**Product**
A lidar robot vacuum and mop with its charging dock. It sweeps, vacuums and damp-wipes hard floors and short carpet in homes, and finds its way in the dark.

**Who needs it**
An appliance brand that sells through retailers. It reviews us as supplier every year and counts returns, so owners must be able to replace what wears out.

**Volume and maker**
- 60,000 a year.
- We are a small-appliance maker with moulding, presses, machining, die casting, painting, electronics and final assembly. Regional suppliers cover springs, rubber, foam, tube, motors, bearings, optics and batteries.

**Size and mass**
- Robot at most 380 mm across, loose bristles not counted, and 105 mm high, to pass under furniture.
- Dock at most 170 mm wide and 85 mm high, standing free against a wall.
- Robot and dock together at most 3.6 kg.

**Performance**
- 14.4 V battery; 72 W at full suction; 4.1 hours at the lowest setting.
- At least 4,500 Pa at the fan.
- At least 0.3 l of dust and 0.25 l of water. No dripping while parked.
- At least 0.25 m/s. Crosses 20 mm door sills, square ones too.
- Does not fall down stairs.
- Feels a 6 N touch anywhere on its front half.

**Charging**
- From the buyer's 24 V, 1 A adapter with a 3.5 × 1.35 mm barrel plug.
- Full within 9 hours.

**Care**
- No tools for emptying, filling, changing the filter, washing the cloth or clearing hair from the main brush.
- Only a screwdriver for replacing battery and brushes.

**Environment and standards**
- Hair, fine dust, grit and wet floors.
- IEC 60335-2-2; laser class 1 to IEC 60825-1.

# The design

**What the floor and the furniture ask**

The robot weighs about 3.1 kg, so some 33 N with its water. The hard cases are a sill, a brush jammed by a rug, a knock into a table leg at full speed, and hair in every bearing near the floor. Four cells of 4.7 Ah hold 14.4 V × 4.7 Ah = 68 Wh. Running 4.1 hours on that allows 16.5 W on average.

**Round, so that it can turn out of a corner**

A square-fronted body sweeps corners better. At the 380 mm limit, with its wheels in the middle, its front corners reach 269 mm from the turning point, so it needs a 537 mm circle to turn. A round body, 345 mm over its bumper lip, turns about its wheel axle in 361 mm. I take the round one and add a side brush with a 76 mm radius to reach the edges.

From front to rear come caster, battery, drive wheels, main roller, and one pull-out box for dust and water. The fan stands ahead of the roller, with a flat duct over it and the lidar on top. That stack gives 94.5 mm.

The battery must fit between the fan and the caster's well, a gap of 32 mm. Eight 18650 cells, two wide, two high and two long, are 37 mm across. Four 21700 cells, stacked two high and laid end to end, are 22 mm across and fit a 26 mm bay.

**Wheels that follow the floor**

Each wheel hangs on a trailing arm that is also its gearbox. The tail lies on the floor with its cloth, so a rigid axle would lift off whenever the caster climbs; each arm lets its wheel drop 25 mm. A spring pulls on a horn 41 mm above the pivot. It gives 0.24 N/mm × 29.5 mm plus about 2 N of initial tension, so 9.1 N, or 9.1 × 41/48 = 7.8 N at the tyre. With the arm's own weight that should stay below the estimated 9.4 N that each wheel carries while the robot stands. Driving at 4.3 N per tyre, 24 mm below the pivot, adds 4.3 × 24/48 = 2.2 N: 10 N would lift the body off its stops and ease the cloth off the floor, so a weaker spring has to be worked out.

Through 51:1, the wheels' 80 rpm asks 4,100 rpm of a motor rated at 6,000. Two stages would take an 86-tooth wheel, 60 mm across in module 0.7, whose teeth would hang 4 mm off the floor. Three stages of 12:42, 12:44 and 12:48 keep the largest at 34 mm. Acetal and nylon gears alternate.

**Torque, axis by axis**

- **Drive wheels:** they need 0.15 N m each at 80 rpm. The 6 W motor gives 9.55 mN m × 51.3 = 0.49 N m before losses. At 35 mm radius, 0.15 N m is 4.3 N per tyre. A 688 ball bearing and a bronze bush carry the output.
- **Main roller:** it needs 0.06 N m at 1,000 rpm. A 12 W motor through 8.2:1 gives 12 mN m × 8.2 = 0.10 N m before losses. The roller's deck pivots 48 mm ahead of it and floats from -2 to 6 degrees, so the roller can rise 5 mm over a rug.
- **Side brush:** 0.03 N m at 160 rpm is 0.5 W, from a 2 W gearmotor.
- **Fan:** 0.012 N m at 30,000 rpm is 38 W, from a 50 W blower.
- **Lidar:** the bought unit turns itself and needs 0.004 N m.

**Keeping water in and air tight**

Gravity feed is simpler than a pump. But 50 mm of water drives about 1 m/s through the 1.3 mm nozzle, roughly 0.8 ml/s, and would empty the tank on the dock within minutes. So a small pump meters the water, behind a check valve that opens at 7 kPa against 0.5 kPa of head. Pump and contacts sit in a dry room of the box.

Air runs from roller to dust chamber, filter, duct, fan and side vent. A silicone bellows follows the moving brush deck, foam gaskets seal the joints at box and fan, and the latch keeps those at the box squeezed.

**A bumper that feels and then stops**

Two steel leaves, 5 × 0.3 mm and 30 mm long, give 0.24 N/mm each. They push the bumper out with 1.4 N together and resist with about 3.4 N after 4 mm. Two switches report the touch. The leaves cannot stop 3 kg at 0.29 m/s, so six chassis buffers take the rest. Two pegs in 45 degree notches turn a side knock into backward travel.

**Moulds for 60,000 a year**

Shells, ducts, box and dock need bosses, ribs and snaps, which moulding gives in one shot and thermoforming does not. ABS serves for most. PC-ABS goes where knocks land: bumper, cover and turret. Glass-filled nylon holds the gear centres. Walls lean 0.6 degrees for draft, and the vent's diamonds all point one way so that one slide per side draws them. Leaves and contacts are stamped, gaskets die-cut, and the roller's scraper is extruded.

Motors, fan, lidar, battery, pump, filter, cliff sensors, bearings and screws are bought.

**Leads, assembly and service**

The main board lies at the front with sockets round its edge. Leads have loops at the arms, the brush deck, the lidar and the bumper, whose windows are plugged in with the bumper held 70 mm ahead.

The chassis is filled from above: side-brush drive, switches, brush deck, wheel arms, fan, duct, board. Then come the box, upper frame, lidar, cover and bumper. Battery, brushes and mop go in last, from below, so they come out first; the box slides out to the rear at any time.

**Check against the brief**

- **Robot size:** met, 345 of 380 mm across and 94.5 of 105 mm high; a side-brush arm reaches 175 mm from the centre.
- **Dock size:** met, 150 of 170 mm wide and 75 of 85 mm high.
- **Mass:** 3.25 kg estimated, to be confirmed by weighing.
- **Full power:** fan 50 W, roller 12 W, lidar and side brush 4 W leave 6 W of the 72 W for wheels and boards. To be tested.
- **Run time:** 4.1 hours holds only if the lowest setting averages 16.5 W. To be tested.
- **Suction:** met by the fan's 5,000 Pa rating against 4,500; the loss up to the floor is to be tested.
- **Dust and water:** met, about 0.34 l and 0.30 l against 0.3 and 0.25.
- **Dripping:** valve margin 7 to 0.5 kPa; to be tested.
- **Speed:** met, 80 rpm on 35 mm wheels is 0.29 m/s against 0.25.
- **Sills:** missed for square 20 mm sills. The bumper strip is 17.5 mm up and its pegs 17.2 mm. Lower square sills, and rounded ones of 20 mm, are to be tested. Strip, pegs, the three front cliff sensors and the bumper's own edge, now at 19.5 mm, must rise by 4 mm, which puts the lowest at 21.2 mm, and the sloping nose with them. Over the same 11.5 mm the nose would then slope at 50 degrees instead of 40, leave about 1 mm under the pins of the wheel arms and meet the outer screws of their housings, so these have to be laid out anew with it; the climb itself is then to be tested.
- **Stairs:** sensors sit about 40 mm ahead of the wheels and the trailing caster, and 25 mm ahead of a caster that has swung forward after reversing, against some 11 mm of braking at 0.4 g. To be tested. With none at the rear, reversing would rely on the map, so two more cliff sensors look down behind the drive wheels, 53 mm from the axle; stopping in reverse is to be tested with a full tank.
- **Touch:** straight ahead the leaves ask 3.4 N, with friction and the switch levers on top; to be tested. On the flank, friction of 0.3 on the pegs adds to that: leaves 7 mm wide would ask about 6.4 N at the end of travel, and miss the 6 N. At 5 mm they ask 6.4 × 5/7 = 4.6 N, with friction on the flange's ribs and the switch levers on top; that touch, and whether the leaves still return the bumper, are to be tested. Missed on the turret: it stands 19 mm above the bumper without a switch, and needs a cap that senses a touch.
- **Charging:** 4.7 Ah at 0.7 A is 6.7 hours plus the tail; to be tested. The socket fits the given plug.
- **Care:** met, except for the tyres. Box, filter, cloth and roller come out by hand; the side brush has one screw and the battery cover four, though the plug that parts the battery's lead is not drawn yet. A worn tyre, though, means opening the robot. The wheel slides off only inward, where its well leaves 1 mm, so wheel, arm, spring and housing must come out from below as one unit, with its screws and plugs within reach.
- **Hair, dust, grit and wet floors:** the gear cases are closed, and roller and caster wheel pull out for cleaning; bearing life is to be tested.
- **Standards:** the lidar is bought as class 1; IEC 60335-2-2 is to be tested.

One more point is open: the cloth cannot lift, so the owner must take it off for carpet. The buyer has yet to say whether that will do; if not, the mop plate needs a lift.

The higher nose, weaker wheel springs, sensing turret cap and removable wheels are not yet in the model that follows. All four hold up its release.

design.py (build123d, millimetres) builds the pieces and their assembly, and ends with product, the parts list, where each made piece names the folder of its shop programs. Its other words: bodies: what moves as one, the first standing still; joins: how the copies of a body hold; joints: a tree, each at 0 in the pose drawn; stops: copies that meet at the end of a range; couples: gears, screws, belts and cables; followers: pushed along until they touch; rolls: how it runs on the floor; springs: their two ends; cables: drawn only; order: each copy with the way it comes from, and how far; show: about six seconds of the product at work; along: threaded on before the wire is fixed; bends: pressed aside as the other moves; limbs: a latch, tab or flap that bends as part of its piece; yearly: how many are made in a year; spec: the ratings, loads, sizes and flows of such a product; drives: what moves each axis. Part 1 of 4:

FILE: design.py
"""Lidar robot vacuum and mop on its charging dock. X forward, Y left, Z up; the floor is z = 0."""
import math
from functools import cache

from build123d import *


DRAFT = 0.6
SHELL, WALL, THIN = 2.5, 2.2, 1.6
PILOT, CLEAR, BOSS = 2.3, 3.2, 5.8  # for 2.9 thread-forming screws
PILOT_S, CLEAR_S, BOSS_S = 1.75, 2.5, 4.6  # for 2.2 thread-forming screws
PILOT_XS, BOSS_XS = 1.4, 4.2  # for the switches' 1.8 thread-forming screws
SIDES = (1, -1)  # left, right

# Body
BODY_R, BODY_TOP_R, SKIRT_Z, SHOULDER_Z = 170, 169.2, 13, 71.5
RIM_Z, RIM_OUT_R, RIM_IN_R, GROOVE_R = 75.5, 166, 163.5, 158.5
ROOF_Z, ROOF_TOP = 68.6, 71  # the upper frame's deck
DRUM_R, SPLIT_Z = 153, 30  # the wall behind the bumper, and where chassis and frame meet on it
GAP_SLANT, GAP_REAR, GAP_FRONT = 30, 71, 79  # the slanted gap on each flank
FLOOR_Z, FLOOR_TOP, FLAT_R, CONE_R, LEDGE_Z = 10, 12.2, 134.5, 146, 19.5  # the nose rides up a sill on the 40 degree cone
FRAME_POSTS = [(46, -61), (34, 62), *[(x, s * y) for x, y in ((-17, 150), (139, 51), (-75, 85)) for s in SIDES]]
VENT_ANGLE, VENT_STEP, VENT_COLUMNS, VENT_Z, VENT_PITCH = 125, 1.37, 18, 41.5, 7.6
VENT_BIG, VENT_SMALL = (6.6, 4.8), (3.8, 3)
VENT_MID = VENT_ANGLE - VENT_STEP * (VENT_COLUMNS - 1) / 2

# Top cover, keys and turret
COVER_R, CROWN_Z, COVER_EDGE_Z, COVER_T, COVER_RIB_R = 156.5, 78.3, 75, 2.5, 128
PANEL_X, PANEL_HALF, PANEL_RISE = (-15, 131), 43, 1
CLIPS, CLIP_W, CLIP_NECK_Z, BARB, CLIP_RAMP = [(0, 140), (95, 102), (-95, 102), (134, 32), (-134, 32)], 8, 72.7, 0.4, 0.35
KEY_X, KEY_L, KEY_W, KEY_Y, KEY_TOP, KEY_SEAT, KEY_TRAVEL, KEY_PLAY = 100, 42, 18, 9, 78, 74.1, 0.25, 0.4
TURRET_X, TURRET_HALF, TURRET_BOW, TURRET_CORNER, HEIGHT = 27.5, 37.5, 130, 24, 94.5
SLOT_Z, TURRET_POST_X, TURRET_POST_W, INSERT_T, INSERT_RINGS = (80.4, 87), 7, 3.6, 1.6, 14
TURRET_EAR_R, LIDAR_EAR_R, LIDAR_BASE_D, LIDAR_HEAD_D, LIDAR_Z, LIDAR_MOTOR = 47, 35.3, 60, 65, 62, (36, 38)
SPRUE_POST = (-40, 0)  # also props the cover
LIDAR_PLUG = (52, 80, -5, 13)  # the deck is open over the lidar's socket

# Bumper
LIP_R, LIP_TOP, LIP_X, FLANGE_R, FLANGE_Z, BUMPER_TRAVEL = 172.5, 25.5, 15, 148, 71.2, 4
WINDOW_ANGLES, WINDOW_LENGTHS, WINDOW_H, WINDOW_Z = (0, 67, -67), (70, 64, 64), 21, 49.5
SENSOR_X, SENSOR_SCREW, SENSOR_BOARD, LEAD_ANGLE = 161.5, 15, (38, 16, 1.2), 54
SENSOR_EYE, HOOD_D, HOOD_BORE, HOOD_H = 8.5, 6.4, 4.4, 6.4  # emitter and detector each look through a black tube that touches the pane
STRIP_Z, STRIP_SCREW_R, STRIP_ANGLES, STRIP_BOSS_TOP = 17.5, 164, (14, 40, 68, 85), 28
STRIP_SEAT_Z, STRIP_COLLAR_Z, STRIP_HEAD_D = 19.3, 20.5, 4.6  # the screws' heads lie sunk in the strip, under conical collars
STRIP_SLOT, COLLAR_PLAY = 0.6, 0.8  # how far each slot of the strip runs to either side of its screw, and the room round its collar
PEG, PEG_D, BUMPER_FLOAT = (12, 150), 4, 2.2  # the bumper's outer stop, and how far it gives sideways
GLIDE_R, GLIDE_ANGLES, GLIDE_H, STRIP_PLAY = 142, (0, 48, -48, 80, -80), 0.6, 0.7  # its flange rides on five ribs, and its strip hangs free
LEAF_X, LEAF_T, LEAF_R, LEAF_L, LEAF_Z, LEAF_FOOT, LEAF_SCREW = 156, 0.3, 1.6, 28, (35.5, 40.5), (141, 24), (146, 19)
LEAF_KNEE, LEAF_SLOPE, LEAF_PRELOAD = 26, 4, 6  # y of each leaf's bend, its angle as fitted, and how many degrees further it is bent
LEAF_EYE = (7, (147.5, 0))  # passes the cliff sensor's lead
BUMP_ANGLE, BUMP_SWITCH, BUMP_PAD, BUMP_PAD_W = 30, (147.8, 0), (157.4, 12), 10  # each switch faces outward at this angle, toward a pad on the bumper
SWITCH_PITCH, SWITCH_PEG = 6.5, 1.9  # each microswitch sits on a peg and a screw

# Underside
CASTER_X, CASTER_WELL_D, CASTER_ROOF, CASTER_BOSS_TOP, CASTER_TRAIL, CASTER_R, CASTER_W = 119, 48, 27.8, 40, 8, 11, 20
PAD, PAD_SIZE, PAD_T, PAD_LEG, PLINTH_Z = (110.5, 45), (16, 21), 0.4, 6, 9.2
CLIFF_R, CLIFF_ANGLES, CLIFF_SIZE, CLIFF_Z, POD_TOP = 152, (0, 76, -76), (8, 23), STRIP_Z, 24  # the pods are flush with the strip: a sill that passes under the bumper is climbed
REAR_CLIFF, REAR_CLIFF_Z = (-61, 127), 10.4  # one more sensor behind each drive wheel, ahead of the mop
BATTERY_X, BATTERY_Y, BATTERY_ROOF, BATTERY_EAR_Z = (66, 92), (-55, 89.5), 56, 14
BATTERY_NOTCH = (46, 62, 44)  # y, y and z of the notch that passes the pack's lead and plug
BATTERY_SCREWS = [(79, -60.5), (79, 95), (97, 21), (60.5, 21)]
BRUSH, BRUSH_R, BRUSH_ANGLE, BRUSH_WELL_D, BRUSH_ARM_R = (95, -104), 76, 14, 36, 33
BRUSH_MOTOR, BRUSH_EARS, BRUSH_EAR_Z = (90, -82), [(79, -112), (112, -84), (72, -74)], 29

# Drive wheels
WHEEL, WHEEL_R, WHEEL_W, WHEEL_Y, RIM_R, TREADS = (-8, 35), 35, 18, 110, 28.5, 22
WELL_X, WELL_Y, WELL_MOUTH_X, COLLAR_Z, HOUSING_ROOF = (-49, 59.5), (100, 136), 33, 26.1, 55.15
HOUSING_EARS, HOUSING_EAR_T = [(-56, 112), (8, 143), (66.5, 107)], 3
ARM_PIVOT, ARM_Y, ARM_SLOPE, ARM_DROP, PIVOT_D = (40, 24), 120, 8, 30, 4
CASE_T, CASE_H, LID_T, GEAR_Z, GEAR_W, GEAR_STACK, GEAR_PIN = 1.8, 11.2, 2, 2.6, 3.6, 8, 2
PINION, SHIFT, PIN_Z = 12, 0.3, (0.8, 12.8)
WHEEL_STAGES = [(0.5, 42), (0.6, 44), (0.7, 48)]  # module, teeth of the wheel
HORN, SPRING_POST, SPRING_Y = (40, 65), -44, 126.5
TRIP, DROP_SWITCH, DROP_SWITCH_Z = (54.5, 61.1), (25.6, 106.8), 60.5  # the finger meets the lever after 22 of the wheel's 25.5 mm of drop
CLAMP_SCREWS, CLAMP_T = [(31, 76), (44, 76)], 1.2
MOTOR_370 = dict(can=24.4, length=30.8, boss=6.4, screws=17, shaft=2)  # wheel motor
MOTOR_385 = dict(can=27.7, length=37.8, boss=10, screws=16, shaft=2.3)  # roller motor
SHAFT_FLAT, MOTOR_GRIP = 0.3, 1.5

# Brush deck
ROLLER, ROLLER_R, ROLLER_Y, CORE_D, CORE_BORE, CHEVRON, ROW_FLOOR_R = (-28, 19), 19, (-85, 71), 20, 12, 5, 7.9
ROLLER_MID = sum(ROLLER_Y) / 2
TUNNEL_R, TUNNEL_Y, DECK_Z, DECK_PIVOT, DECK_ARM_Y, DECK_ARM_Z = 20, (-92, 72.5), 7, (20, 24), (72.5, 76.5), 15
DECK_SAG, DECK_FLOAT, DECK_STOP_X, DECK_PIN_Y, ROLLER_SHIFT = 2, 6, 5, (72, 92), 5.2
THROAT_X, THROAT_W, THROAT_Z, BELLOWS_FOLDS, BELLOWS_FACE = -54, 58, (22, 38), (-64, -58.5), -72.4
GUARD_X, GUARD_Y, GUARD_Z, MOUTH_X, GUARD_RIBS, GUARD_LATCHES, CATCH_Z = (-66.7, 0), (-96.5, 82.5), 3.5, (-52, -6), (-45, 31), (-47.5, 33.5), 17
HOOK_BARB = 0.6  # of guard and mop plate; its back slopes at 45 degrees, so that a pull frees it
DRIVE_Y, DRIVE_SLOPE, IDLER, ROLLER_GEAR, DRIVE_EARS = 80, 42, 32, 28, [(-39.5, 32.5), (5, 20.5)]

# Air path
FAN, FAN_D, FAN_Z, FAN_OUTLET, FAN_MOTOR_D = (29, -20), 64, (15, 30, 44.4), (13, -55), 36
DUCT_Z, DUCT_TOP, SUCTION_Y, DUCT_EARS, DUCT_RIB = 46.1, 60, (-38, -2), [(52, 10), (31.5, -66)], (-67.5, -66, -92, 50)
SPEAKER_ANGLE, SPEAKER_R, SPEAKER_Z, MUFFLER_R, MUFFLER_SIZE = 112, 161.5, 38, 156, (54, 43)

# Dust and water box, and the mop
BOX_X, BOX_WING_X, BOX_STEP_Y, BOX_HALF, BOX_Z, BOX_TOP, BOX_RIM_Z = -74, -83, 76.5, 134.5, 12.4, 66.5, 17
BOX_SEAM = BOX_TOP - 2
BAY_X, TONGUE_X, BAND_Z = (-71.4, -68.8), -112, 67
DUST_X, DUST_HALF, DUST_CORNER = (-139, -75.8), 74.5, 34
LID_HINGE, LID_SWING, FILTER_BOX, FILTER_Z, OUTLET_Z = (-80.2, 62.8), 94, (-117, 48.5), (42, 50), (51.5, 59.5)
LID_PIN_SEAT, LID_PIN_BORE, LID_PIN_L, FILTER_GAP, GUIDE_RIB_Y = 1.98, 2.25, 12, 1.35, 60.7
CLASP_X, CLASP_Z, CLASP_W, CLASP_T, GRIP_WELL = -132.8, 55, 8, 1.2, ((-125, 15), 10, 14)  # the lid's clasp, and the two wells by which it is pinched open
FLAP_T, FLAP_LAP, FLAP_TOP, FLAP_SWING = 0.5, 1.5, 41.5, 70  # the suction lifts the flap off the dust inlet
LATCH_HALF, LATCH_X, LATCH_Z, LATCH_TRAVEL, HOOK_X, HOOK_Y, LATCH_SPRING = 18, -149.6, (38, 50), 3, -156.2, 10, (-158, 17)
HOOK_L = 5.2  # the gaskets press each hook against its catch and against the front of its slot
RUNNER_W, RUNNER_H = 2, 5  # two runners guide the release behind the wall under its window
PUMP, PUMP_D, PUMP_Z, NOZZLE, FILL, CONTACT = (-99, 116), 17, (17, 47), (-95, 98), (-113, -101), (112, 60)
VALVE_D, VALVE_Z = 8, (28, 42)
MOP_X, MOP_Z, MOP_FLAT_R, MOP_TAB, MOP_HOLES = -69, 2.6, 141, (-87, 106), (-84, -28, 28, 84)
MOP_HOOK_X, MOP_CATCH_Z, MOP_MAGNET, MAGNET_SIZE = -152.6, 19, (-74.5, 105), (6, 3)  # the third hook, at the rear, and the magnet by which the mop is sensed
RIDGE_W, RIDGE_H = 0.8, 0.4  # energy director of the ultrasonic welds

# Main board
BOARD_Z, BOARD_T = 59.5, 1.6
BOARD_OUTLINE = [(70, -70), (118, -70), (138, -36), (138, 36), (104, 100), (70, 100)]
BOARD_POSTS, BATTERY_PLUG = [(132, 14), (132, -14)], (62, 84, 42, 61)
BOARD_SCREWS = BATTERY_SCREWS[:3] + BOARD_POSTS
ANTENNA, ANTENNA_SIZE = (-20, -56), (30, 10, 0.3)

# Dock
DOCK_X, DOCK_HALF, DOCK_H, DOCK_Z, DOCK_CORNERS = (173.5, 219.5), 75, 75, 1, (22, 14)
DOCK_WINDOW_X, DOCK_WINDOW_Z, DOCK_WINDOW_T, NOTCH_X, NOTCH_W, NOTCH_H = 195, (20, 71), 1.2, 198, 7, 10
APRON_X, APRON_Z, APRON_SLOT = 98, 6, (147, 26)
DOCK_SCREWS, DOCK_BOARD_POSTS, DOCK_BOARD_Z = [(x, s * y) for x, y in ((178, 67), (205, 45)) for s in SIDES], [(196, 32), (196, -32)], 28
DOCK_BOARD, DOCK_FEET, DOCK_BASE_T = (36, 76, 1.6), [(x, s * 62) for x in (110, 200) for s in SIDES], 1.6
BEAM_X, BEAM_PITCH, BEAM_SLIT, BEAM_SPREAD, DIVIDER_H, DIVIDER_T = (178, 197, 210), 8, 1.4, 36, 11, 1.3  # the divider's front, slit wall and back
STRIP_ROOT, SPRING_T, SPRING_W, SPRING_Z, SPRING_BEND_R, SPRING_PRELOAD = 158, 0.5, 9, 3.6, 1.5, 1  # contact strips
STUD_PLACES, STUD_D, STUD_HOLE, STUD_HEAD_D, STUD_HEAD_H = (4, 20), 1.9, 2, 3.8, 0.75  # each strip is heat-staked on two studs, so far from its root


def polar(r, angle, centre=(0, 0)):
    return centre[0] + r * math.cos(math.radians(angle)), centre[1] + r * math.sin(math.radians(angle))


def both(points):
    return [(x, s * y) for x, y in points for s in SIDES]


def tan(angle):
    return math.tan(math.radians(angle))


def wall_r(z):
    """Radius of the body's outer wall, which leans in toward the top."""
    return BODY_R - (BODY_R - BODY_TOP_R) * (z - SKIRT_Z) / (SHOULDER_Z - SKIRT_Z)


def crown_z(r):
    return CROWN_Z - (CROWN_Z - COVER_EDGE_Z) * (r / COVER_R) ** 2


def radial(angle):
    """Sketch plane that faces outward at this angle: x along the wall, y up."""
    return Plane(origin=(0, 0, 0), x_dir=(*polar(1, angle + 90), 0), z_dir=(*polar(1, angle), 0))


ACROSS = Plane.XZ  # x forward, y up, z toward the right side


# ---------------------------------------------------------------- sketches

def rect(x0, x1, y0, y1, r=0):
    with BuildSketch() as sketch:
        with Locations(((x0 + x1) / 2, (y0 + y1) / 2)):
            RectangleRounded(abs(x1 - x0), abs(y1 - y0), r) if r else Rectangle(abs(x1 - x0), abs(y1 - y0))
    return sketch.sketch


def plate(at, length, width, r=0):
    return rect(at[0] - length / 2, at[0] + length / 2, at[1] - width / 2, at[1] + width / 2, r)


def discs(points, d):
    with BuildSketch() as sketch:
        with Locations(*points):
            Circle(d / 2)
    return sketch.sketch


def disc(d, at=(0, 0)):
    return discs([at], d)


def hexagon(across_flats):
    with BuildSketch() as sketch:
        RegularPolygon(across_flats / 2, 6, major_radius=False)
    return sketch.sketch


def outline(*corners):
    """A polygon; a third number rounds that corner."""
    if sum(a[0] * b[1] - b[0] * a[1] for a, b in zip(corners, corners[1:] + corners[:1])) < 0:
        corners = corners[::-1]
    with BuildSketch() as sketch:
        Polygon(*[c[:2] for c in corners], align=None)
        for corner in corners:
            if len(corner) == 3 and corner[2]:
                fillet(sketch.vertices().sort_by_distance((*corner[:2], 0))[0], corner[2])
    return sketch.sketch


def symmetric(*corners):
    """A polygon from its left half."""
    return outline(*corners, *[(c[0], -c[1], *c[2:]) for c in corners[::-1]])


def link(a, ra, b, rb):
    """Two circles and their common tangents."""
    way = math.degrees(math.atan2(b[1] - a[1], b[0] - a[0]))
    spread = math.degrees(math.acos((ra - rb) / math.dist(a, b)))
    with BuildSketch() as sketch:
        with BuildLine():
            ThreePointArc(polar(ra, way + spread, a), polar(ra, way + 180, a), polar(ra, way - spread, a))
            Line(polar(ra, way - spread, a), polar(rb, way - spread, b))
            ThreePointArc(polar(rb, way - spread, b), polar(rb, way, b), polar(rb, way + spread, b))
            Line(polar(rb, way + spread, b), polar(ra, way + spread, a))
        make_face()
    return sketch.sketch


def slot(a, b, width):
    return link(a, width / 2, b, width / 2)


def combine(first, add_on=(), take_off=(), within=None):
    with BuildSketch() as sketch:
        add(first)
        for shape in add_on:
            add(shape)
        if within:
            add(within, mode=Mode.INTERSECT)
        for shape in take_off:
            add(shape, mode=Mode.SUBTRACT)
    return sketch.sketch


def turret_plan(inset=0):
    """Square with bowed sides and round corners."""
    side, corner, back = TURRET_BOW - inset, TURRET_CORNER - inset, TURRET_BOW - TURRET_HALF
    c = (math.sqrt(2 * (TURRET_BOW - TURRET_CORNER) ** 2 - back ** 2) - back) / 2
    x, y = polar(side, math.degrees(math.atan2(c, c + back)), (-back, 0))
    with BuildSketch() as sketch:
        with BuildLine():
            for quarter in range(4):
                turn = lambda p: Vector(*p).rotate(Axis.Z, 90 * quarter) + Vector(TURRET_X, 0)
                ThreePointArc(turn((x, -y)), turn((side - back, 0)), turn((x, y)))
                ThreePointArc(turn((x, y)), turn(polar(corner, 45, (c, c))), turn((y, x)))
        make_face()
    return sketch.sketch


def teeth(module, count, shift, half_step=False):
    """Involute spur gear, 20 degrees, with the backlash of moulded teeth."""
    pitch = module * count / 2
    base, tip, root = pitch * math.cos(math.radians(20)), pitch + module * (1 + shift), pitch - module * (1.25 - shift)
    involute = lambda r: math.tan(math.acos(base / r)) - math.acos(base / r)
    half = lambda r: math.degrees((math.pi / 2 + 2 * shift * tan(20) - 0.12) / count + involute(pitch) - involute(r))
    start = max(base, root)
    flank, step = (start, (2 * start + tip) / 3, tip), 360 / count
    with BuildSketch() as sketch:
        with BuildLine():
            edges = []
            for k in range(count):
                mid = step * (k + 0.5 * half_step)
                for s in SIDES:
                    edges.append(Edge.make_three_point_arc(*[polar(r, mid + s * half(r)) for r in flank]))
                    if root < base:
                        edges.append(Edge.make_line(polar(root, mid + s * half(start)), polar(start, mid + s * half(start))))
                edges.append(Edge.make_line(polar(tip, mid - half(tip)), polar(tip, mid + half(tip))))
                edges.append(Edge.make_line(polar(root, mid + half(start)), polar(root, mid + step - half(start))))
            add(edges)
        make_face()
    return sketch.sketch


# ---------------------------------------------------------------- features

def pad(sketches, z0, z1, draft=DRAFT, on=Plane.XY, mode=Mode.ADD):
    """Extrudes from z0 to z1 over a plane; the draft narrows it toward z1."""
    solids = []
    for sketch in sketches if isinstance(sketches, list) else [sketches]:
        for face in sketch.faces():
            face = face if face.normal_at().Z > 0 else -face
            rise = (0, 0, abs(z1 - z0))
            solid = Solid.extrude_taper(face, rise, draft) if draft else Solid.extrude(face, rise)
            solids.append(on.location * Pos(0, 0, z0) * (solid if z1 > z0 else solid.mirror(Plane.XY)))
    if mode != Mode.PRIVATE:
        add(solids, mode=mode)
    return solids


def pocket(sketches, z0, z1, draft=DRAFT, on=Plane.XY):
    pad(sketches, z0, z1, draft, on, Mode.SUBTRACT)


def block(sketches, z0, z1, on=Plane.XY, mode=Mode.ADD):
    return pad(sketches, z0, z1, 0, on, mode)


def cut(sketches, z0, z1, on=Plane.XY):
    pad(sketches, z0, z1, 0, on, Mode.SUBTRACT)


def pilots(points, d, mouth, end, on=Plane.XY):
    """Cored holes for thread-forming screws; d is met a third of the way along the thread."""
    pocket(discs(points, d + 0.06), mouth, end, on=on)


def turned(*profile, at=(0, 0), mode=Mode.ADD):
    """Revolves a profile of (radius, z) corners about an upright axis."""
    solid = Pos(*at) * revolve(ACROSS * outline(*profile), Axis.Z, mode=Mode.PRIVATE)
    if mode != Mode.PRIVATE:
        add(solid, mode=mode)
    return solid


def lead_in(at, d, z, way, size=0.4):
    """Chamfers the mouth of a bore that runs from z upward (1) or downward (-1)."""
    turned((0, z), (d / 2 + size, z), (d / 2 - size, z + 2 * way * size), (0, z + 2 * way * size), at=at, mode=Mode.SUBTRACT)


def pad_within(sketches, z0, z1, limit, mode=Mode.ADD):
    """A drafted extrusion that ends on another body's surface."""
    with BuildPart() as feature:
        pad(sketches, z0, z1)
        add(limit, mode=Mode.INTERSECT)
    add(feature.part, mode=mode)


def weld_ridges(rooms, wall, z, limit):
    """A pointed ridge under a lid, along the middle of the wall round each room. It is drawn as moulded; welding melts it into that wall."""
    around = lambda distance: [offset(room, distance, kind=Kind.INTERSECTION, mode=Mode.PRIVATE) for room in rooms]
    outer, inner = around((wall + RIDGE_W) / 2), around((wall - RIDGE_W) / 2)
    with BuildPart() as ridges:
        pad(combine(outer[0], outer[1:]), z, z - RIDGE_H, 40)
        pocket(inner, z, z - RIDGE_H, -40)
        block(limit, z, z - RIDGE_H, mode=Mode.INTERSECT)
    add(ridges.part)


def left_or_right(part, side, about=Plane.XZ):
    if side > 0:
        return part
    with BuildPart() as other:
        add(mirror(part, about=about, mode=Mode.PRIVATE))
    return other.part


# ---------------------------------------------------------------- chassis

def gap_x(distance, y):
    """X of the slanted flank gap's edge at this y."""
    return (distance - y * math.sin(math.radians(GAP_SLANT))) / math.cos(math.radians(GAP_SLANT))


def behind_gap(distance):
    return symmetric((gap_x(distance, 125), 125), (gap_x(distance, 185), 185), (-190, 185))


def ahead_of_gap():
    return symmetric((gap_x(GAP_FRONT, 125), 125), (gap_x(GAP_FRONT, 185), 185), (190, 185))


def box_plan(grow=0, front=BOX_X):
    """The box from above, before its rear is rounded: dust chamber ahead, a wing on each side."""
    return symmetric((front, BOX_STEP_Y + grow), (BOX_WING_X + grow, BOX_STEP_Y + grow), (BOX_WING_X + grow, BOX_HALF + grow), (-190, BOX_HALF + grow))


def well_plan(grow=0, side=1):
    (x0, x1), (y0, y1) = WELL_X, WELL_Y
    return outline(*[(x, side * y, r) for x, y, r in (
        (x0 - grow, y0 - grow, 2 + grow), (x1 + grow, y0 - grow, 2 + grow), (x1 + grow, y1 + grow, 4 + grow), (x0 - grow, y1 + grow, 2 + grow))])


def cliff_plans(grow):
    return [Rot(0, 0, a) * plate((CLIFF_R, 0), CLIFF_SIZE[0] + 2 * grow, CLIFF_SIZE[1] + 2 * grow, 2 + grow) for a in CLIFF_ANGLES]


def rear_cliff_plans(grow):
    return [plate((REAR_CLIFF[0], s * REAR_CLIFF[1]), CLIFF_SIZE[0] + 2 * grow, CLIFF_SIZE[1] + 2 * grow, 2 + grow) for s in SIDES]


def battery_plan(grow=0):
    return rect(BATTERY_X[0] - grow, BATTERY_X[1] + grow, BATTERY_Y[0] - grow, BATTERY_Y[1] + grow, 1 + max(grow, 0))


def battery_ears(width):
    """Each ear reaches from its screw to the bay."""
    inside = lambda v, ends: min(max(v, ends[0] + 1), ends[1] - 1)
    return [combine(slot((x, y), (inside(x, BATTERY_X), inside(y, BATTERY_Y)), width), take_off=[battery_plan(-0.5)]) for x, y in BATTERY_SCREWS]


def battery_notch(x):
    return rect(BATTERY_X[0] - 4, x, *BATTERY_NOTCH[:2])


def switch_holes(at):
    """Places of a microswitch's screw and peg."""
    return [(at[0], at[1] - k * SWITCH_PITCH / 2) for k in SIDES]


def bump_switch_holes():
    return [polar(y, BUMP_ANGLE + 90, polar(x, BUMP_ANGLE)) for x, y in switch_holes(BUMP_SWITCH)]


def chassis_bowl(inset, top=0):
    """The chassis' outer form, or with an inset the room inside it."""
    rear_r = wall_r(LEDGE_Z) - SHELL - 0.4 - inset
    with BuildPart() as bowl:
        turned((0, FLOOR_Z + inset), (FLAT_R + 2, FLOOR_Z + inset), (rear_r - 0.1, SKIRT_Z + inset),
               (rear_r + 0.2 * bool(top), top or LEDGE_Z), (0, top or LEDGE_Z))
        pad(behind_gap(GAP_REAR - SHELL - 0.5 - inset), top or LEDGE_Z, 0, mode=Mode.INTERSECT)
        turned((0, FLOOR_Z + inset), (FLAT_R - 0.5 * inset, FLOOR_Z + inset), (CONE_R - 0.5 * inset, LEDGE_Z + inset),
               (DRUM_R - 0.2 - inset, LEDGE_Z + inset), (DRUM_R - inset, top or SPLIT_Z), (0, top or SPLIT_Z))
        pocket(disc(BRUSH_WELL_D + 2 * inset, BRUSH), FLOOR_Z - 1, LEDGE_Z + inset, 10)
    return bowl.part


@cache
def make_chassis():
    with BuildPart() as above:
        add(chassis_bowl(WALL / 2, SPLIT_Z + 1))
        block(disc(2 * DRUM_R - WALL), SPLIT_Z, ROOF_Z)
        block(combine(disc(2 * BODY_R - 8), within=behind_gap(GAP_REAR - 6)), LEDGE_Z, ROOF_Z)
    room = above.part
    with BuildPart() as chassis:
        add(chassis_bowl(0))
        add(chassis_bowl(WALL, SPLIT_Z + 1), mode=Mode.SUBTRACT)
        # walls, wells and posts that stand on the floor
        bay_wall = combine(box_plan(3.2, BAY_X[1]), within=rect(-92, 0, -150, 150))
        pad_within(bay_wall, FLOOR_Z + 1, ROOF_Z - 0.2, room)
        pad(battery_plan(WALL), FLOOR_Z + 1, BATTERY_ROOF + 2)
        pad_within(disc(CASTER_WELL_D + 2 * WALL, (CASTER_X, 0)), FLOOR_Z + 1, SPLIT_Z, room)
        pad_within([well_plan(WALL, s) for s in SIDES], FLOOR_Z + 1, COLLAR_Z, room)
        pad_within(discs(FRAME_POSTS, 11.6), FLOOR_Z + 1, SPLIT_Z, room)
        pad(cliff_plans(THIN), POD_TOP, CLIFF_Z)
        pad(rear_cliff_plans(THIN), REAR_CLIFF_Z + POD_TOP - CLIFF_Z, REAR_CLIFF_Z)
        pad(battery_ears(12.4), FLOOR_Z + 1, BATTERY_EAR_Z + 2)
        pad(battery_ears(BOSS + 0.9)[:3], BATTERY_EAR_Z, BOARD_Z)
        pad(battery_ears(BOSS + 0.3)[3], BATTERY_EAR_Z, 25)
        pad(discs(BOARD_POSTS, BOSS + 0.5), CASTER_ROOF + 1, BOARD_Z)
        pad(disc(9, (CASTER_X, 0)), CASTER_ROOF + 1, CASTER_BOSS_TOP)
        pad_within(discs(both(HOUSING_EARS + CLAMP_SCREWS), BOSS + 0.3), FLOOR_Z + 1, COLLAR_Z, room)
        pad_within(discs(BRUSH_EARS, BOSS + 0.3), FLOOR_Z + 1, BRUSH_EAR_Z, room)
        pad_within(discs(both([LEAF_SCREW]), BOSS + 0.3), FLOOR_Z + 1, SPLIT_Z, room)
        pad(discs(DUCT_EARS, BOSS + 0.5), FLOOR_Z + 1, DUCT_Z)
        # saddles and end stops of the arm and deck pins, the deck's lower stops, and a rest for the duct
        saddles = [(DECK_PIVOT[0], DECK_ARM_Y[1] + 1.4), (DECK_PIVOT[0], 89), (ARM_PIVOT[0], 95.5), (DECK_PIVOT[0], DECK_PIN_Y[1] + 1.1), (ARM_PIVOT[0], 91.9)]
        pad([plate(p, 10, 2) for p in both(saddles)], FLOOR_Z + 1, COLLAR_Z)
        pad_within([plate(p, 8, 2.4) for p in both([(ARM_PIVOT[0], WELL_Y[1] + 2.8)])], FLOOR_Z + 1, COLLAR_Z, room)
        pad([plate(p, 2, 6) for p in both([(DECK_STOP_X, sum(DECK_ARM_Y) / 2)])], FLOOR_Z + 1, DECK_ARM_Z - (DECK_PIVOT[0] - DECK_STOP_X + 1) * tan(DECK_SAG))
        pad(plate((-72, -119), 2.2, 14), FLOOR_Z + 1, DUCT_Z)
        floor_ribs = [rect(2.5, 64.5, y - 0.7, y + 0.7) for y in (-50, 18, 33, 48)] + [rect(x - 0.7, x + 0.7, 4, 70) for x in (12, 45)]
        pad(floor_ribs, FLOOR_Z + 1, FLOOR_TOP + 6)
        pad_within(Rot(0, 0, -VENT_MID) * plate((MUFFLER_R + 2, 0), 2.2, 40), FLOOR_Z + 1, VENT_Z - MUFFLER_SIZE[1] / 2, room)
        pad_within([Rot(0, 0, -VENT_MID) * plate((MUFFLER_R - 1.1, t), 2.4, 5) for t in (-6, 14)], FLOOR_Z + 1, VENT_Z, room)
        # fan socket, speaker stand and the bumper switches' seats
        pad(disc(FAN_MOTOR_D + 8, FAN), FLOOR_Z + 1, 22)
        pocket(disc(FAN_MOTOR_D + 4.2, FAN), 22, FLOOR_TOP)
        pad_within(Rot(0, 0, SPEAKER_ANGLE) * plate((SPEAKER_R - 4.1, 0), 2.4, 22), FLOOR_Z + 1, SPEAKER_Z + 4, room)
        cut(slot((0, SPEAKER_Z), (0, SPEAKER_Z + 10), 13.8), SPEAKER_R - 6, SPEAKER_R, radial(SPEAKER_ANGLE))
        switch_screw, switch_peg = bump_switch_holes()
        to_wall = lambda p, width: [slot((x, y), polar(DRUM_R, math.degrees(math.atan2(y, x))), width) for x, y in both([p])]
        pad_within(to_wall(switch_screw, BOSS_XS + 0.4) + to_wall(switch_peg, 2.8), FLOOR_Z + 1, SPLIT_Z, room)
        block(discs(both([switch_peg]), SWITCH_PEG), SPLIT_Z - 1, SPLIT_Z + 3)
        # six buffers take a knock, from ahead or from the side, straight from the bumper's bosses
        for angle in STRIP_ANGLES[:3]:
            x, y = polar(1, angle)
            face = STRIP_SCREW_R - BOSS_S / 2 - max(BUMPER_TRAVEL * x, BUMPER_FLOAT * (x + y))
            buffer = combine(rect(DRUM_R - 1, face - 1, -1.1, 1.1), [rect(face - 2, face, -4.5, 4.5)])
            pad([Rot(0, 0, s * angle) * buffer for s in SIDES], SPLIT_Z, LEDGE_Z + 1)
        # underside: pad plinths, bumper pegs, and the two rings that the side brush runs over
        plinth = lambda s: combine(outline((97, s * 27, 3), (97, s * 61, 3), (135, s * 70), (135, s * 27)), within=disc(2 * FLAT_R - 2))
        pad([plinth(s) for s in SIDES], FLOOR_Z + 0.2, PLINTH_Z, 55)
        block(discs(both([PEG]), PEG_D), LEDGE_Z + 1, STRIP_Z - 0.3)
        rings = [combine(disc(2 * r + 6, BRUSH), take_off=[disc(2 * r, BRUSH)], within=disc(2 * FLAT_R - 3)) for r in (26, 34)]
        cut(rings, FLOOR_Z - 0.1, FLOOR_Z + 0.4)
        # the box's bay, with the tongue that it rides on
        pad(box_plan(1.2, BAY_X[0] + 0.6), ROOF_Z, FLOOR_TOP, mode=Mode.SUBTRACT)
        cut(combine(rect(-190, -92, -150, 150), [box_plan(0.6)], [rect(TONGUE_X, -60, -BOX_STEP_Y - 1, BOX_STEP_Y + 1, 6)]), 0, LEDGE_Z + 1)
        throat_y = (ROLLER_MID - THROAT_W / 2 - 1.6, ROLLER_MID + THROAT_W / 2 + 1.6)
        pocket(rect(BAY_X[0] - 3, BAY_X[1] + 3, throat_y[0] - 0.5, throat_y[1] + 0.5), ROOF_Z, THROAT_Z[0] - 1.6)
        pocket(rect(BAY_X[0] - 3, BAY_X[1] + 3, SUCTION_Y[0] - 2.6, 0), ROOF_Z, DUCT_Z)
        pocket(plate((BOX_WING_X + 2, CONTACT[0]), 8, 14.3), ROOF_Z, CONTACT[1] - 3)
        # wells and openings
        for s in SIDES:
            with BuildPart() as well:
                pad(well_plan(0.15, s), COLLAR_Z, FLOOR_Z)
                add(chassis_bowl(WALL, SPLIT_Z + 1), mode=Mode.INTERSECT)
            add(well.part, mode=Mode.SUBTRACT)
        mouth = [(WELL_X[0], WELL_Y[0], 2), (WELL_MOUTH_X, WELL_Y[0], 2), (WELL_MOUTH_X, WELL_Y[1] - 0.4, 3),
                 (-31, WELL_Y[1] - 0.4, 3), (-31, 122), (WELL_X[0], 122, 2)]
        pocket([outline(*[(c[0], s * c[1], *c[2:]) for c in mouth]) for s in SIDES], COLLAR_Z, FLOOR_Z - 1)
        cut(combine(rect(BAY_X[1] + 0.1, GUARD_X[1] + 1.5, GUARD_Y[0] - 0.8, GUARD_Y[1] + 1, 4), [rect(-46, -8, 80, WELL_Y[0] - WALL - 0.2)]), 0, FLOOR_TOP + 0.1)
        pocket(battery_plan(0.1), FLOOR_Z - 1, BATTERY_ROOF)
        pad([rect(x - 1.7, x + 1.7, y - 0.9, y + 0.9) for x in BATTERY_X for y in (-35, 0, 40, 72)], BATTERY_ROOF + 1, BATTERY_EAR_Z + 4)  # crush ribs
        cut(battery_plan(0.8), FLOOR_Z - 1, FLOOR_Z + 2)
        pocket(battery_ears(9), FLOOR_Z - 1, BATTERY_EAR_Z)
        cut(battery_notch(BATTERY_X[0] + 7), BATTERY_NOTCH[2], BOARD_Z)
        pocket(disc(CASTER_WELL_D, (CASTER_X, 0)), FLOOR_Z - 1, CASTER_ROOF)
        pocket(discs(FRAME_POSTS, 8), FLOOR_Z - 1, SPLIT_Z - 2)
        pocket(cliff_plans(0.15), SPLIT_Z + 1, CLIFF_Z + 1.2)
        cut([Rot(0, 0, a) * plate((CLIFF_R, s * 5.3), 5.4, 9, 1.5) for a in CLIFF_ANGLES for s in SIDES], CLIFF_Z - 1, CLIFF_Z + 2)
        pocket(rear_cliff_plans(0.15), REAR_CLIFF_Z + SPLIT_Z + 1 - CLIFF_Z, REAR_CLIFF_Z + 1.2)
        cut([plate((REAR_CLIFF[0], s * REAR_CLIFF[1] + k * 5.3), 5.4, 9, 1.5) for s in SIDES for k in SIDES], FLOOR_Z - 1, REAR_CLIFF_Z + 2)
        cut([plate((PAD[0], s * (PAD[1] + k * (PAD_SIZE[1] - PAD_T) / 2)), PAD_LEG + 0.1, 1.2) for s in SIDES for k in SIDES], 0, FLOOR_TOP + 1)
        for x, z, y0, y1 in ((*ARM_PIVOT, 92.8, 138.2), (*DECK_PIVOT, DECK_PIN_Y[0], DECK_PIN_Y[1] + 0.2)):
            for s in SIDES:
                cut(slot((x, z), (x, z + 8), PIVOT_D + 0.15), s * y0, s * y1, ACROSS)
        # holes
        cut([discs(FRAME_POSTS, CLEAR), disc(4.2, (CASTER_X, 0)), disc(10, BRUSH)], LEDGE_Z - 1, CASTER_BOSS_TOP)
        pilots(BATTERY_SCREWS, PILOT, BATTERY_EAR_Z, BATTERY_EAR_Z + 22)
        pilots(BOARD_SCREWS, PILOT, BOARD_Z, BOARD_Z - 22)
        pilots(DUCT_EARS, PILOT, DUCT_Z, DUCT_Z - 22)
        pilots(both(HOUSING_EARS + CLAMP_SCREWS), PILOT, COLLAR_Z, FLOOR_TOP + 0.5)
        pilots(BRUSH_EARS, PILOT, BRUSH_EAR_Z, LEDGE_Z + 1)
        pilots(both([LEAF_SCREW]), PILOT, SPLIT_Z, LEDGE_Z - 1)
        pilots(both([switch_screw]), PILOT_XS, SPLIT_Z, SPLIT_Z - 6)
    return chassis.part


@cache
def make_battery_cover():
    with BuildPart() as cover:
        block(battery_plan(0.6), FLOOR_Z, FLOOR_Z + 2)
        pad(battery_ears(8.5), FLOOR_Z, BATTERY_EAR_Z)
        cut(discs(BATTERY_SCREWS, 6), FLOOR_Z, FLOOR_Z + 2.5)
        cut(discs(BATTERY_SCREWS, CLEAR), FLOOR_Z, BATTERY_EAR_Z)
    return cover.part


def charging_pad_leg():
    """Side view of a leg, from the pad's face up: its barbs lock over the chassis floor."""
    catch = FLOOR_TOP - PLINTH_Z + PAD_T
    return [(PAD_LEG / 2, catch), (PAD_LEG / 2 + BARB, catch), (PAD_LEG / 2 - 0.6, catch + 4)]


@cache
def make_charging_pad():
    half = PAD_SIZE[1] / 2
    leg = charging_pad_leg()
    with BuildPart() as contact:
        block(outline((-half, 0, 2 * PAD_T), (half, 0, 2 * PAD_T), (half, 9), (half - PAD_T, 9), (half - PAD_T, PAD_T, PAD_T),
                      (PAD_T - half, PAD_T, PAD_T), (PAD_T - half, 9), (-half, 9)), -5, 5, Plane.YZ)
        block(outline((PAD_LEG / 2, -1), *leg, *[(-x, z) for x, z in leg[::-1]], (-PAD_LEG / 2, -1)), -half - 1, half + 1, ACROSS, Mode.INTERSECT)
        block(plate((0, 0), PAD_SIZE[0], PAD_SIZE[1] - 4 * PAD_T, 1), 0, PAD_T)
    return contact.part


@cache
def make_pivot_clamp():
    with BuildPart() as clamp:
        block(outline((19.3, 79, 1), (26, 79, 1), (26, 71, 2), (49, 71, 2), (49, 97, 2), (19.3, 97, 2)), 0, CLAMP_T)
        cut(discs(CLAMP_SCREWS, CLEAR), 0, CLAMP_T)
    return clamp.part


# ---------------------------------------------------------------- upper frame, cover, keys, turret

def frame_shell(inset, low):
    """The frame's outer form (rear wall, rim and front drum), or with an inset the room inside it."""
    roof = ROOF_TOP - (ROOF_TOP - ROOF_Z) * inset / SHELL
    rim = [(RIM_OUT_R - inset / 2, RIM_Z - inset), (RIM_IN_R + inset / 5, RIM_Z - inset), (GROOVE_R + inset / 4, roof), (0, roof)]
    distance = GAP_REAR - inset
    rear = symmetric((gap_x(distance, 125), 125), (gap_x(distance, 168.6 - inset), 168.6 - inset, 7 - inset), (-40, 175), (-190, 175))
    with BuildPart() as shell:
        turned((0, low), (wall_r(low) - inset, low), (BODY_TOP_R - inset, SHOULDER_Z - inset / 3), *rim)
        pad(rear, low, RIM_Z + 1, mode=Mode.INTERSECT)
        turned((0, low), (DRUM_R + 0.2 - inset, low), (DRUM_R - 0.5 - inset, roof), (0, roof))
    return shell.part


def frame_openings():
    """What is open in the frame's walls from below: the box's mouth, room for the chassis, and ways for leaves, switches and leads."""
    with BuildPart() as openings:
        pad(rect(-200, -95, -BOX_HALF - 1.1, BOX_HALF + 1.1), SKIRT_Z - 10, BAND_Z)
        pad(disc(2 * DRUM_R + 1.6), SKIRT_Z - 10, SPLIT_Z)
        pad(rect(135, 160, -LEAF_FOOT[1] - 2, LEAF_FOOT[1] + 2), SPLIT_Z - 1, SPLIT_Z + 4)
        pad([Rot(0, 0, s * BUMP_ANGLE) * plate((DRUM_R - 3, s * 3), 16, 22) for s in SIDES], SPLIT_Z - 1, SPLIT_Z + 8)
        pad([Rot(0, 0, a) * plate((DRUM_R, 0), 10, 9) for a in (0, LEAD_ANGLE, -LEAD_ANGLE)], SPLIT_Z - 1, WINDOW_Z + 6)
    return openings.part


def vent_holes(side):
    """Diamonds in columns of five and six by turns, smaller toward the front; a slide draws them along y."""
    holes = []
    for column in range(VENT_COLUMNS):
        shrink = max(0, (column - 6) / (VENT_COLUMNS - 7))
        w, h = [(big + (small - big) * shrink) / 2 for big, small in zip(VENT_BIG, VENT_SMALL)]
        (x, y), rows = polar(BODY_R, VENT_ANGLE - column * VENT_STEP), 5 + column % 2
        w *= y / BODY_R
        heights = [VENT_Z + (row - (rows - 1) / 2) * VENT_PITCH for row in range(rows)]
        diamonds = [outline((x - w, z), (x, z - h), (x + w, z), (x, z + h)) for z in heights]
        holes += pad(diamonds, -side * (y + 2.5), -side * (y - 7), on=ACROSS, mode=Mode.PRIVATE)
    return holes


def diagonals(r):
    return [polar(r, 45 + 90 * k, (TURRET_X, 0)) for k in range(4)]

@cache
def make_upper_frame():
    with BuildPart() as frame:
        add(frame_shell(0, SKIRT_Z))
        add(frame_shell(SHELL, SKIRT_Z - 1), mode=Mode.SUBTRACT)
        add(frame_openings(), mode=Mode.SUBTRACT)
        glides = [Rot(0, 0, a) * rect(0, BODY_R, -1, 1) for a in GLIDE_ANGLES]
        cut(combine(disc(2 * DRUM_R + 2), take_off=[disc(2 * GLIDE_R), behind_gap(GAP_REAR + 1), *glides]), ROOF_TOP - GLIDE_H, ROOF_TOP + 1)
        # posts to the chassis, cored from above
        pad(discs(FRAME_POSTS, 8.4), ROOF_Z + 1, SPLIT_Z)
        pocket(discs(FRAME_POSTS, 5), ROOF_TOP + 1, SPLIT_Z + 10)
        cut(discs(FRAME_POSTS, PILOT), SPLIT_Z, SPLIT_Z + 11)
        # lidar and turret seats
        pad(discs(diagonals(LIDAR_EAR_R) + diagonals(TURRET_EAR_R), BOSS_S), ROOF_Z + 1, ROOF_Z - 3.5)
        cut(discs(diagonals(LIDAR_EAR_R) + diagonals(TURRET_EAR_R), PILOT_S), ROOF_Z - 4, ROOF_TOP)
        cut(combine(disc(LIDAR_BASE_D + 1, (TURRET_X, 0)), [slot((TURRET_X, 0), LIDAR_MOTOR, 27)]), ROOF_Z - 1, ROOF_TOP + 1)
        # ribs that guide the box and hold its lid shut, and the catches of its release; all rise to the underside of the hollow rim
        guides = [rect(-150, BOX_X - 4, s * (GUIDE_RIB_Y - 0.75), s * (GUIDE_RIB_Y + 0.75)) for s in SIDES]
        catches = [rect(-BODY_TOP_R + 1.5, HOOK_X + 0.05, s * (HOOK_Y - 1), s * (HOOK_Y + 1)) for s in SIDES]  # their draft ends on the hooks
        pad_within(guides + catches, RIM_Z - 2, BAND_Z, frame_shell(1, SKIRT_Z))
        pad(disc(4.4, SPRUE_POST), ROOF_TOP - 1, crown_z(-SPRUE_POST[0] + 3) - COVER_T)
        pad(rect(*DUCT_RIB), ROOF_Z + 1, DUCT_TOP + THIN)  # holds the duct's rear end down when the brush deck strikes it
        # openings for wheel hoods, the plugs of battery and lidar, key stems and the cover's clips
        cut([rect(*BATTERY_PLUG, 3), rect(*LIDAR_PLUG, 3)], ROOF_Z - 1, ROOF_TOP + 1)
        cut([rect(WHEEL[0] - 20, WHEEL[0] + 20, s * 97, s * 123, 3) for s in SIDES], ROOF_Z - 1, ROOF_TOP + 1)
        cut(discs(both([(KEY_X, KEY_Y)]), 6), ROOF_Z - 1, ROOF_TOP + 1)
        cut([rect(x - CLIP_W / 2 - 0.2, x + CLIP_W / 2 + 0.2, y - math.copysign(3, y), y + math.copysign(0.05, y)) for x, y in both(CLIPS)], ROOF_Z - 1, ROOF_TOP + 1)
        add([hole for s in SIDES for hole in vent_holes(s)], mode=Mode.SUBTRACT)
    return frame.part


def dome(lift, low):
    """All that lies under the cover's crown when it is raised by lift."""
    with BuildPart() as solid:
        with BuildSketch(ACROSS):
            with BuildLine():
                ThreePointArc(*[(r, crown_z(r) + lift) for r in (0, COVER_R / 2, COVER_R + 2)])
                Polyline((COVER_R + 2, crown_z(COVER_R + 2) + lift), (COVER_R + 2, low), (0, low), (0, CROWN_Z + lift))
            make_face()
        revolve(axis=Axis.Z)
    return solid.part


def key_plan(grow=0):
    return slot((KEY_X, (KEY_W - KEY_L) / 2), (KEY_X, (KEY_L - KEY_W) / 2), KEY_W + 2 * grow)


COVER_RELIEF_Z = FLANGE_Z + 2.2


@cache
def make_top_cover():
    with BuildPart() as cover:
        turned((0, ROOF_TOP), (COVER_R, ROOF_TOP), (COVER_R, COVER_EDGE_Z - 0.8), (COVER_R - 5, CROWN_Z + 1), (0, CROWN_Z + 1))
        add(dome(0, ROOF_TOP - 1), mode=Mode.INTERSECT)
        # the raised panel round turret and keys, with its sloping edge
        with BuildPart() as panel:
            pad(symmetric((PANEL_X[0] - 1, PANEL_HALF + 1, 33), (PANEL_X[1] + 2, PANEL_HALF + 1, 36)), crown_z(PANEL_X[1]) - 1, CROWN_Z + 2, 40)
            add(dome(PANEL_RISE, ROOF_TOP), mode=Mode.INTERSECT)
        add(panel.part)
        add(dome(-COVER_T, ROOF_TOP - 1), mode=Mode.SUBTRACT)
        with BuildPart() as under_panel:
            block(symmetric((PANEL_X[0] + 3, PANEL_HALF - 3, 29), (PANEL_X[1] - 3, PANEL_HALF - 3, 32)), ROOF_TOP, CROWN_Z)
            add(dome(PANEL_RISE - COVER_T, ROOF_TOP), mode=Mode.INTERSECT)
        add(under_panel.part, mode=Mode.SUBTRACT)
        cut(combine(disc(2 * COVER_R + 2), take_off=[disc(2 * FLANGE_R - 10)]), ROOF_TOP, COVER_RELIEF_Z)  # room for the bumper's flange
        under = dome(-1, ROOF_Z - 5)
        with BuildPart() as rib:
            turned((COVER_RIB_R - 0.6, ROOF_TOP), (COVER_RIB_R + 0.5, ROOF_TOP), (COVER_RIB_R + 0.6, COVER_EDGE_Z), (COVER_RIB_R - 0.7, COVER_EDGE_Z))
        add(rib.part)
        pad_within([Rot(0, 0, a) * rect(50, COVER_RIB_R, -0.65, 0.65) for a in range(120, 241, 20)], CROWN_Z, ROOF_TOP, under)
        pad_within(key_plan(2), CROWN_Z, KEY_SEAT + KEY_PLAY, under)  # keeps the key cap in, and never presses it
        for x, y in both(CLIPS):
            s, root = math.copysign(1, y), crown_z(math.hypot(x, y)) - COVER_T / 2
            clip = [(-1, root), (-1, ROOF_Z - 1.7), (-0.4, ROOF_Z - 1.7), (BARB, ROOF_Z - CLIP_RAMP - 0.2), (BARB, ROOF_Z - CLIP_RAMP), (0, ROOF_Z),
                    (0, CLIP_NECK_Z), (BARB, CLIP_NECK_Z), (BARB, root)]
            block(outline(*[(y + s * u, z) for u, z in clip]), x - CLIP_W / 2, x + CLIP_W / 2, Plane.YZ)
        cut([turret_plan(-0.7), key_plan(0.25)], ROOF_TOP, HEIGHT)
    return cover.part


@cache
def make_key_cap():
    with BuildPart() as key:
        pad(key_plan(), KEY_SEAT, KEY_TOP)
        fillet(key.edges().group_by(Axis.Z)[-1], 0.4)
        block(key_plan(1.6), KEY_SEAT - 1.2, KEY_SEAT)
        pocket(key_plan(-1.4), KEY_SEAT - 1.2, KEY_TOP - THIN)
        pad(discs(both([(KEY_X, KEY_Y)]), 3), KEY_TOP - 1, BOARD_Z + BOARD_T + TACT_H)
    return key.part


def turret_windows(side):
    """The scanning slots between three posts, 120 degrees apart, as one slide forms them."""
    half = TURRET_POST_W / 2
    return [*pad(rect(TURRET_POST_X + half, TURRET_X + 45, *SLOT_Z, 2), -side * 40, -side * half, on=ACROSS, mode=Mode.PRIVATE),
            *pad(rect(TURRET_X - 45, TURRET_POST_X - half, *SLOT_Z, 2), -side * 40, 0, on=ACROSS, mode=Mode.PRIVATE)]


@cache
def make_turret_cage():
    with BuildPart() as cage:
        pad(turret_plan(-0.15), ROOF_TOP, HEIGHT - 0.4)
        fillet(cage.edges().group_by(Axis.Z)[-1], 1.2)
        block([slot(a, b, 7) for a, b in zip(diagonals(TURRET_EAR_R), diagonals(40))], ROOF_TOP, ROOF_TOP + 2)
        pocket(turret_plan(1.9), ROOF_TOP, HEIGHT - INSERT_T - THIN)
        cut(turret_plan(2.2), HEIGHT - INSERT_T, HEIGHT)
        cut(discs(diagonals(TURRET_EAR_R), CLEAR_S), ROOF_TOP, ROOF_TOP + 2)
        for side in SIDES:
            add(turret_windows(side), mode=Mode.SUBTRACT)
    return cage.part


@cache
def make_turret_insert():
    with BuildPart() as insert:
        step = 0.03
        edge = HEIGHT - step * INSERT_RINGS
        block(turret_plan(2.3), HEIGHT - INSERT_T, edge)
        fillet(insert.edges().group_by(Axis.Z)[-1], 0.6)
        for k in range(INSERT_RINGS):  # ring texture, as fine terraces
            ring = scale(turret_plan(3), 1 - k / INSERT_RINGS, about=(TURRET_X, 0, 0), mode=Mode.PRIVATE)
            pad(ring, edge + k * step, edge + (k + 1) * step, 80)
    return insert.part


# ---------------------------------------------------------------- bumper

STRIP_SCREWS = [polar(STRIP_SCREW_R, s * a) for a in STRIP_ANGLES for s in SIDES]


def strip_holes(width):
    """The two round holes at the nose locate the strip. The others are slots that point between them, so that strip and bumper may shrink unlike."""
    nose = STRIP_SCREWS[0][0]
    ends = lambda x, y: [polar(s * STRIP_SLOT, math.degrees(math.atan2(y, x - nose)), (x, y)) for s in SIDES]
    return [discs(STRIP_SCREWS[:2], width), *[slot(*ends(*screw), width) for screw in STRIP_SCREWS[2:]]]


def window_plan(length, grow=0):
    return slot(((WINDOW_H - length) / 2, WINDOW_Z), ((length - WINDOW_H) / 2, WINDOW_Z), WINDOW_H + 2 * grow)


def wall_band(outer, inner):
    """The body's wall between two depths under its outer face."""
    low, high = SKIRT_Z, SHOULDER_Z
    return turned((wall_r(low) - outer, low), (wall_r(high) - outer, high), (wall_r(high) - inner, high), (wall_r(low) - inner, low), mode=Mode.PRIVATE)


@cache
def make_bumper():
    flange_top = FLANGE_Z + 1.5
    with BuildPart() as bumper:
        turned((wall_r(LEDGE_Z), LEDGE_Z), (BODY_TOP_R, SHOULDER_Z, 2), (RIM_OUT_R, RIM_Z, 1), (RIM_IN_R, RIM_Z, 1), (GROOVE_R + 1.9, flange_top),
               (FLANGE_R, flange_top), (FLANGE_R, FLANGE_Z), (BODY_TOP_R - SHELL, FLANGE_Z, 1), (wall_r(LEDGE_Z) - SHELL, LEDGE_Z))
        with BuildPart() as lip:
            turned((BODY_R - 1, LEDGE_Z), (LIP_R, LEDGE_Z), (LIP_R - 0.1, LIP_TOP - 1, 0.8), (BODY_R - 1, LIP_TOP + 0.4))
            pad(rect(LIP_X, 190, -190, 190), LEDGE_Z - 1, LIP_TOP + 1, mode=Mode.INTERSECT)
        add(lip.part)
        pocket(combine(disc(2 * LIP_R - 7), within=rect(LIP_X + 2.5, 190, -190, 190)), LEDGE_Z, LIP_TOP - 2.5)
        pad(ahead_of_gap(), LEDGE_Z - 1, RIM_Z + 1, mode=Mode.INTERSECT)
        low, high = wall_r(LEDGE_Z - 1) - SHELL - 0.03, BODY_TOP_R - SHELL - 0.03
        pad(outline((low, LEDGE_Z - 1), (high, FLANGE_Z - 0.1), (-high, FLANGE_Z - 0.1), (-low, LEDGE_Z - 1)), 3, -10, -1, Plane.YZ, Mode.SUBTRACT)  # the ends open toward the slide
        pocket(strip_holes(BOSS_S + 2 + 2 * COLLAR_PLAY)[-2:], LEDGE_Z, STRIP_COLLAR_Z, 45)  # the wall clears the strip's last two collars
        tie = lambda a: slot(polar(STRIP_SCREW_R, a), polar(BODY_R - 1.3, a), 1.4)
        pad([combine(disc(BOSS_S, polar(STRIP_SCREW_R, s * a)), [tie(s * a)]) for a in STRIP_ANGLES for s in SIDES], STRIP_BOSS_TOP, STRIP_COLLAR_Z)
        cut(discs(STRIP_SCREWS, PILOT_S), STRIP_COLLAR_Z, STRIP_BOSS_TOP - 1.5)
        # pads that work the switches, each on a rib; their faces lean by the draft
        face, middle = BUMP_PAD[0] - (FLANGE_Z - SPLIT_Z - SWITCH_T / 2) * tan(DRAFT), BUMP_PAD[1]
        tee = lambda s: combine(plate((face + 1.1, s * middle), 2.2, BUMP_PAD_W + 0.8), [rect(face + 1, BODY_R, s * middle - 1.1, s * middle + 1.1)])
        pad_within([Rot(0, 0, s * BUMP_ANGLE) * tee(s) for s in SIDES], FLANGE_Z + 0.5, SPLIT_Z, wall_band(1, 30))
        for angle, length in zip(WINDOW_ANGLES, WINDOW_LENGTHS):
            cut(window_plan(length), BODY_R - 10, BODY_R + 1, radial(angle))
    return bumper.part


def bumper_window(length):
    """Built facing +Z, as it is moulded; x runs along the wall and y up."""
    with BuildPart() as placed:
        for grow, outer, inner in ((-0.1, 0, SHELL + 0.1), (2, SHELL + 0.03, SHELL + 1.4)):
            with BuildPart() as layer:
                block(window_plan(length, grow), BODY_R - 12, BODY_R + 1, radial(0))
                add(wall_band(outer, inner), mode=Mode.INTERSECT)
            add(layer.part)
        with BuildPart() as hollow:
            block(window_plan(length, -1.8), BODY_R - 12, BODY_R + 1, radial(0))
            add(wall_band(THIN, 6), mode=Mode.INTERSECT)
        add(hollow.part, mode=Mode.SUBTRACT)
        screws = [(s * SENSOR_SCREW, WINDOW_Z) for s in SIDES]
        pad(discs(screws, BOSS_S), BODY_R - 2.3, SENSOR_X, on=radial(0))
        cut(discs(screws, PILOT_S), SENSOR_X, BODY_R - 2.4, radial(0))
    with BuildPart() as window:
        add(radial(0).location.inverse() * placed.part)
    return window.part


@cache
def make_nose_window():
    return bumper_window(WINDOW_LENGTHS[0])


@cache
def make_flank_window():
    return bumper_window(WINDOW_LENGTHS[1])


def peg_notch(side):
    """The peg rests in its rear corner. A knock on the flank runs the 45 degree edge along the peg, so that the bumper moves back as well as in."""
    rear, corner, outer = PEG[0] - PEG_D / 2, PEG[1] + PEG_D / 2 * tan(22.5) + 0.1, PEG[1] + PEG_D / 2 + BUMPER_FLOAT + 0.3
    front = PEG[0] + PEG_D / 2 + BUMPER_TRAVEL + 6
    return outline(*[(x, side * y) for x, y in ((rear, CONE_R - 2), (rear, corner), (rear + outer - corner, outer), (front, outer), (front, CONE_R - 2))])


@cache
def make_bumper_strip():
    def swept(r):
        """Room for a round wall of the chassis, wherever the bumper is pushed."""
        return disc(2 * (r + BUMPER_FLOAT + 0.3), (BUMPER_TRAVEL / 2, 0))

    with BuildPart() as strip:
        block(combine(disc(2 * wall_r(LEDGE_Z)), within=ahead_of_gap(), take_off=[swept(CONE_R)]), STRIP_Z, LEDGE_Z)
        cut(swept(DRUM_R), LEDGE_Z - STRIP_PLAY, LEDGE_Z)  # slides under the chassis' ledge
        cut([Rot(0, 0, a) * plate((CLIFF_R - 6, 0), *[size + 2 * (THIN + BUMPER_TRAVEL + 0.6) + k for size, k in zip(CLIFF_SIZE, (12, 0))], 5) for a in CLIFF_ANGLES], STRIP_Z, LEDGE_Z)
        cut([disc(BRUSH_WELL_D + 4, BRUSH), discs(FRAME_POSTS[4:6], 9), *map(peg_notch, SIDES)], STRIP_Z, LEDGE_Z)
        pad(strip_holes(BOSS_S + 2), LEDGE_Z, STRIP_COLLAR_Z, 45)
        cut(strip_holes(STRIP_HEAD_D), STRIP_Z, STRIP_SEAT_Z)
        cut(strip_holes(CLEAR_S), STRIP_SEAT_Z, STRIP_COLLAR_Z)
    return strip.part


@cache
def make_bumper_leaves():
    """One stamping: a foot, and a leaf to each side. Drawn as fitted, each tip presses the bumper out with 0.7 N, and with 1.7 N at full travel."""
    outer, knee = LEAF_X + LEAF_T, (LEAF_X + LEAF_T, LEAF_KNEE)
    tip = polar(LEAF_L, 90 - LEAF_SLOPE, knee)
    behind = polar(LEAF_T, 180 - LEAF_SLOPE, tip), (LEAF_X, LEAF_KNEE + LEAF_T * tan(LEAF_SLOPE / 2), LEAF_R + LEAF_T)
    with BuildPart() as leaves:
        block(outline((LEAF_FOOT[0], SPLIT_Z), (outer, SPLIT_Z, LEAF_R + LEAF_T), (outer, LEAF_Z[1]), (LEAF_X, LEAF_Z[1]),
                      (LEAF_X, SPLIT_Z + LEAF_T, LEAF_R), (LEAF_FOOT[0], SPLIT_Z + LEAF_T)), -LEAF_FOOT[1], LEAF_FOOT[1], ACROSS)
        block(symmetric((*knee, LEAF_R), tip, *behind), *LEAF_Z)
        cut([discs(both([LEAF_SCREW]), CLEAR), disc(*LEAF_EYE)], SPLIT_Z, SPLIT_Z + 1)
    return leaves.part


@cache
def make_sensor_hood():
    """A tube about the origin, and a ring that grips the window's screw boss; the pane squeezes the tube by 0.2"""
    boss = (SENSOR_SCREW - SENSOR_EYE, 0)
    with BuildPart() as hood:
        block(slot((0, 0), boss, HOOD_D), 0, 2.5)
        pad(disc(HOOD_D), 2.5, HOOD_H)
        pocket(disc(HOOD_BORE), 0, HOOD_H)
        cut(disc(BOSS_S - 0.3, boss), 0, 2.5)
    return hood.part


@cache
def make_sensor_board():
    with BuildPart() as board:
        block(plate((0, 0), *SENSOR_BOARD[:2]), 0, SENSOR_BOARD[2])
        cut(discs([(s * SENSOR_SCREW, 0) for s in SIDES], 2.4), 0, SENSOR_BOARD[2])
    return board.part


@cache
def make_main_board():
    with BuildPart() as board:
        block(outline(*BOARD_OUTLINE), 0, BOARD_T)
        cut(discs(BOARD_SCREWS, CLEAR), 0, BOARD_T)
    return board.part


# ---------------------------------------------------------------- drive wheels
# Gear cases are sketched in (x, z) and built outboard along their own z, as on the right side.
# All three are closed, and their pins and teeth run in plastics grease.

def centres(start, slope, distances):
    return [polar(sum(distances[:k]), slope, start) for k in range(len(distances) + 1)]


def beside(at, slope, along, across):
    return polar(across, slope + 90, polar(along, slope, at))
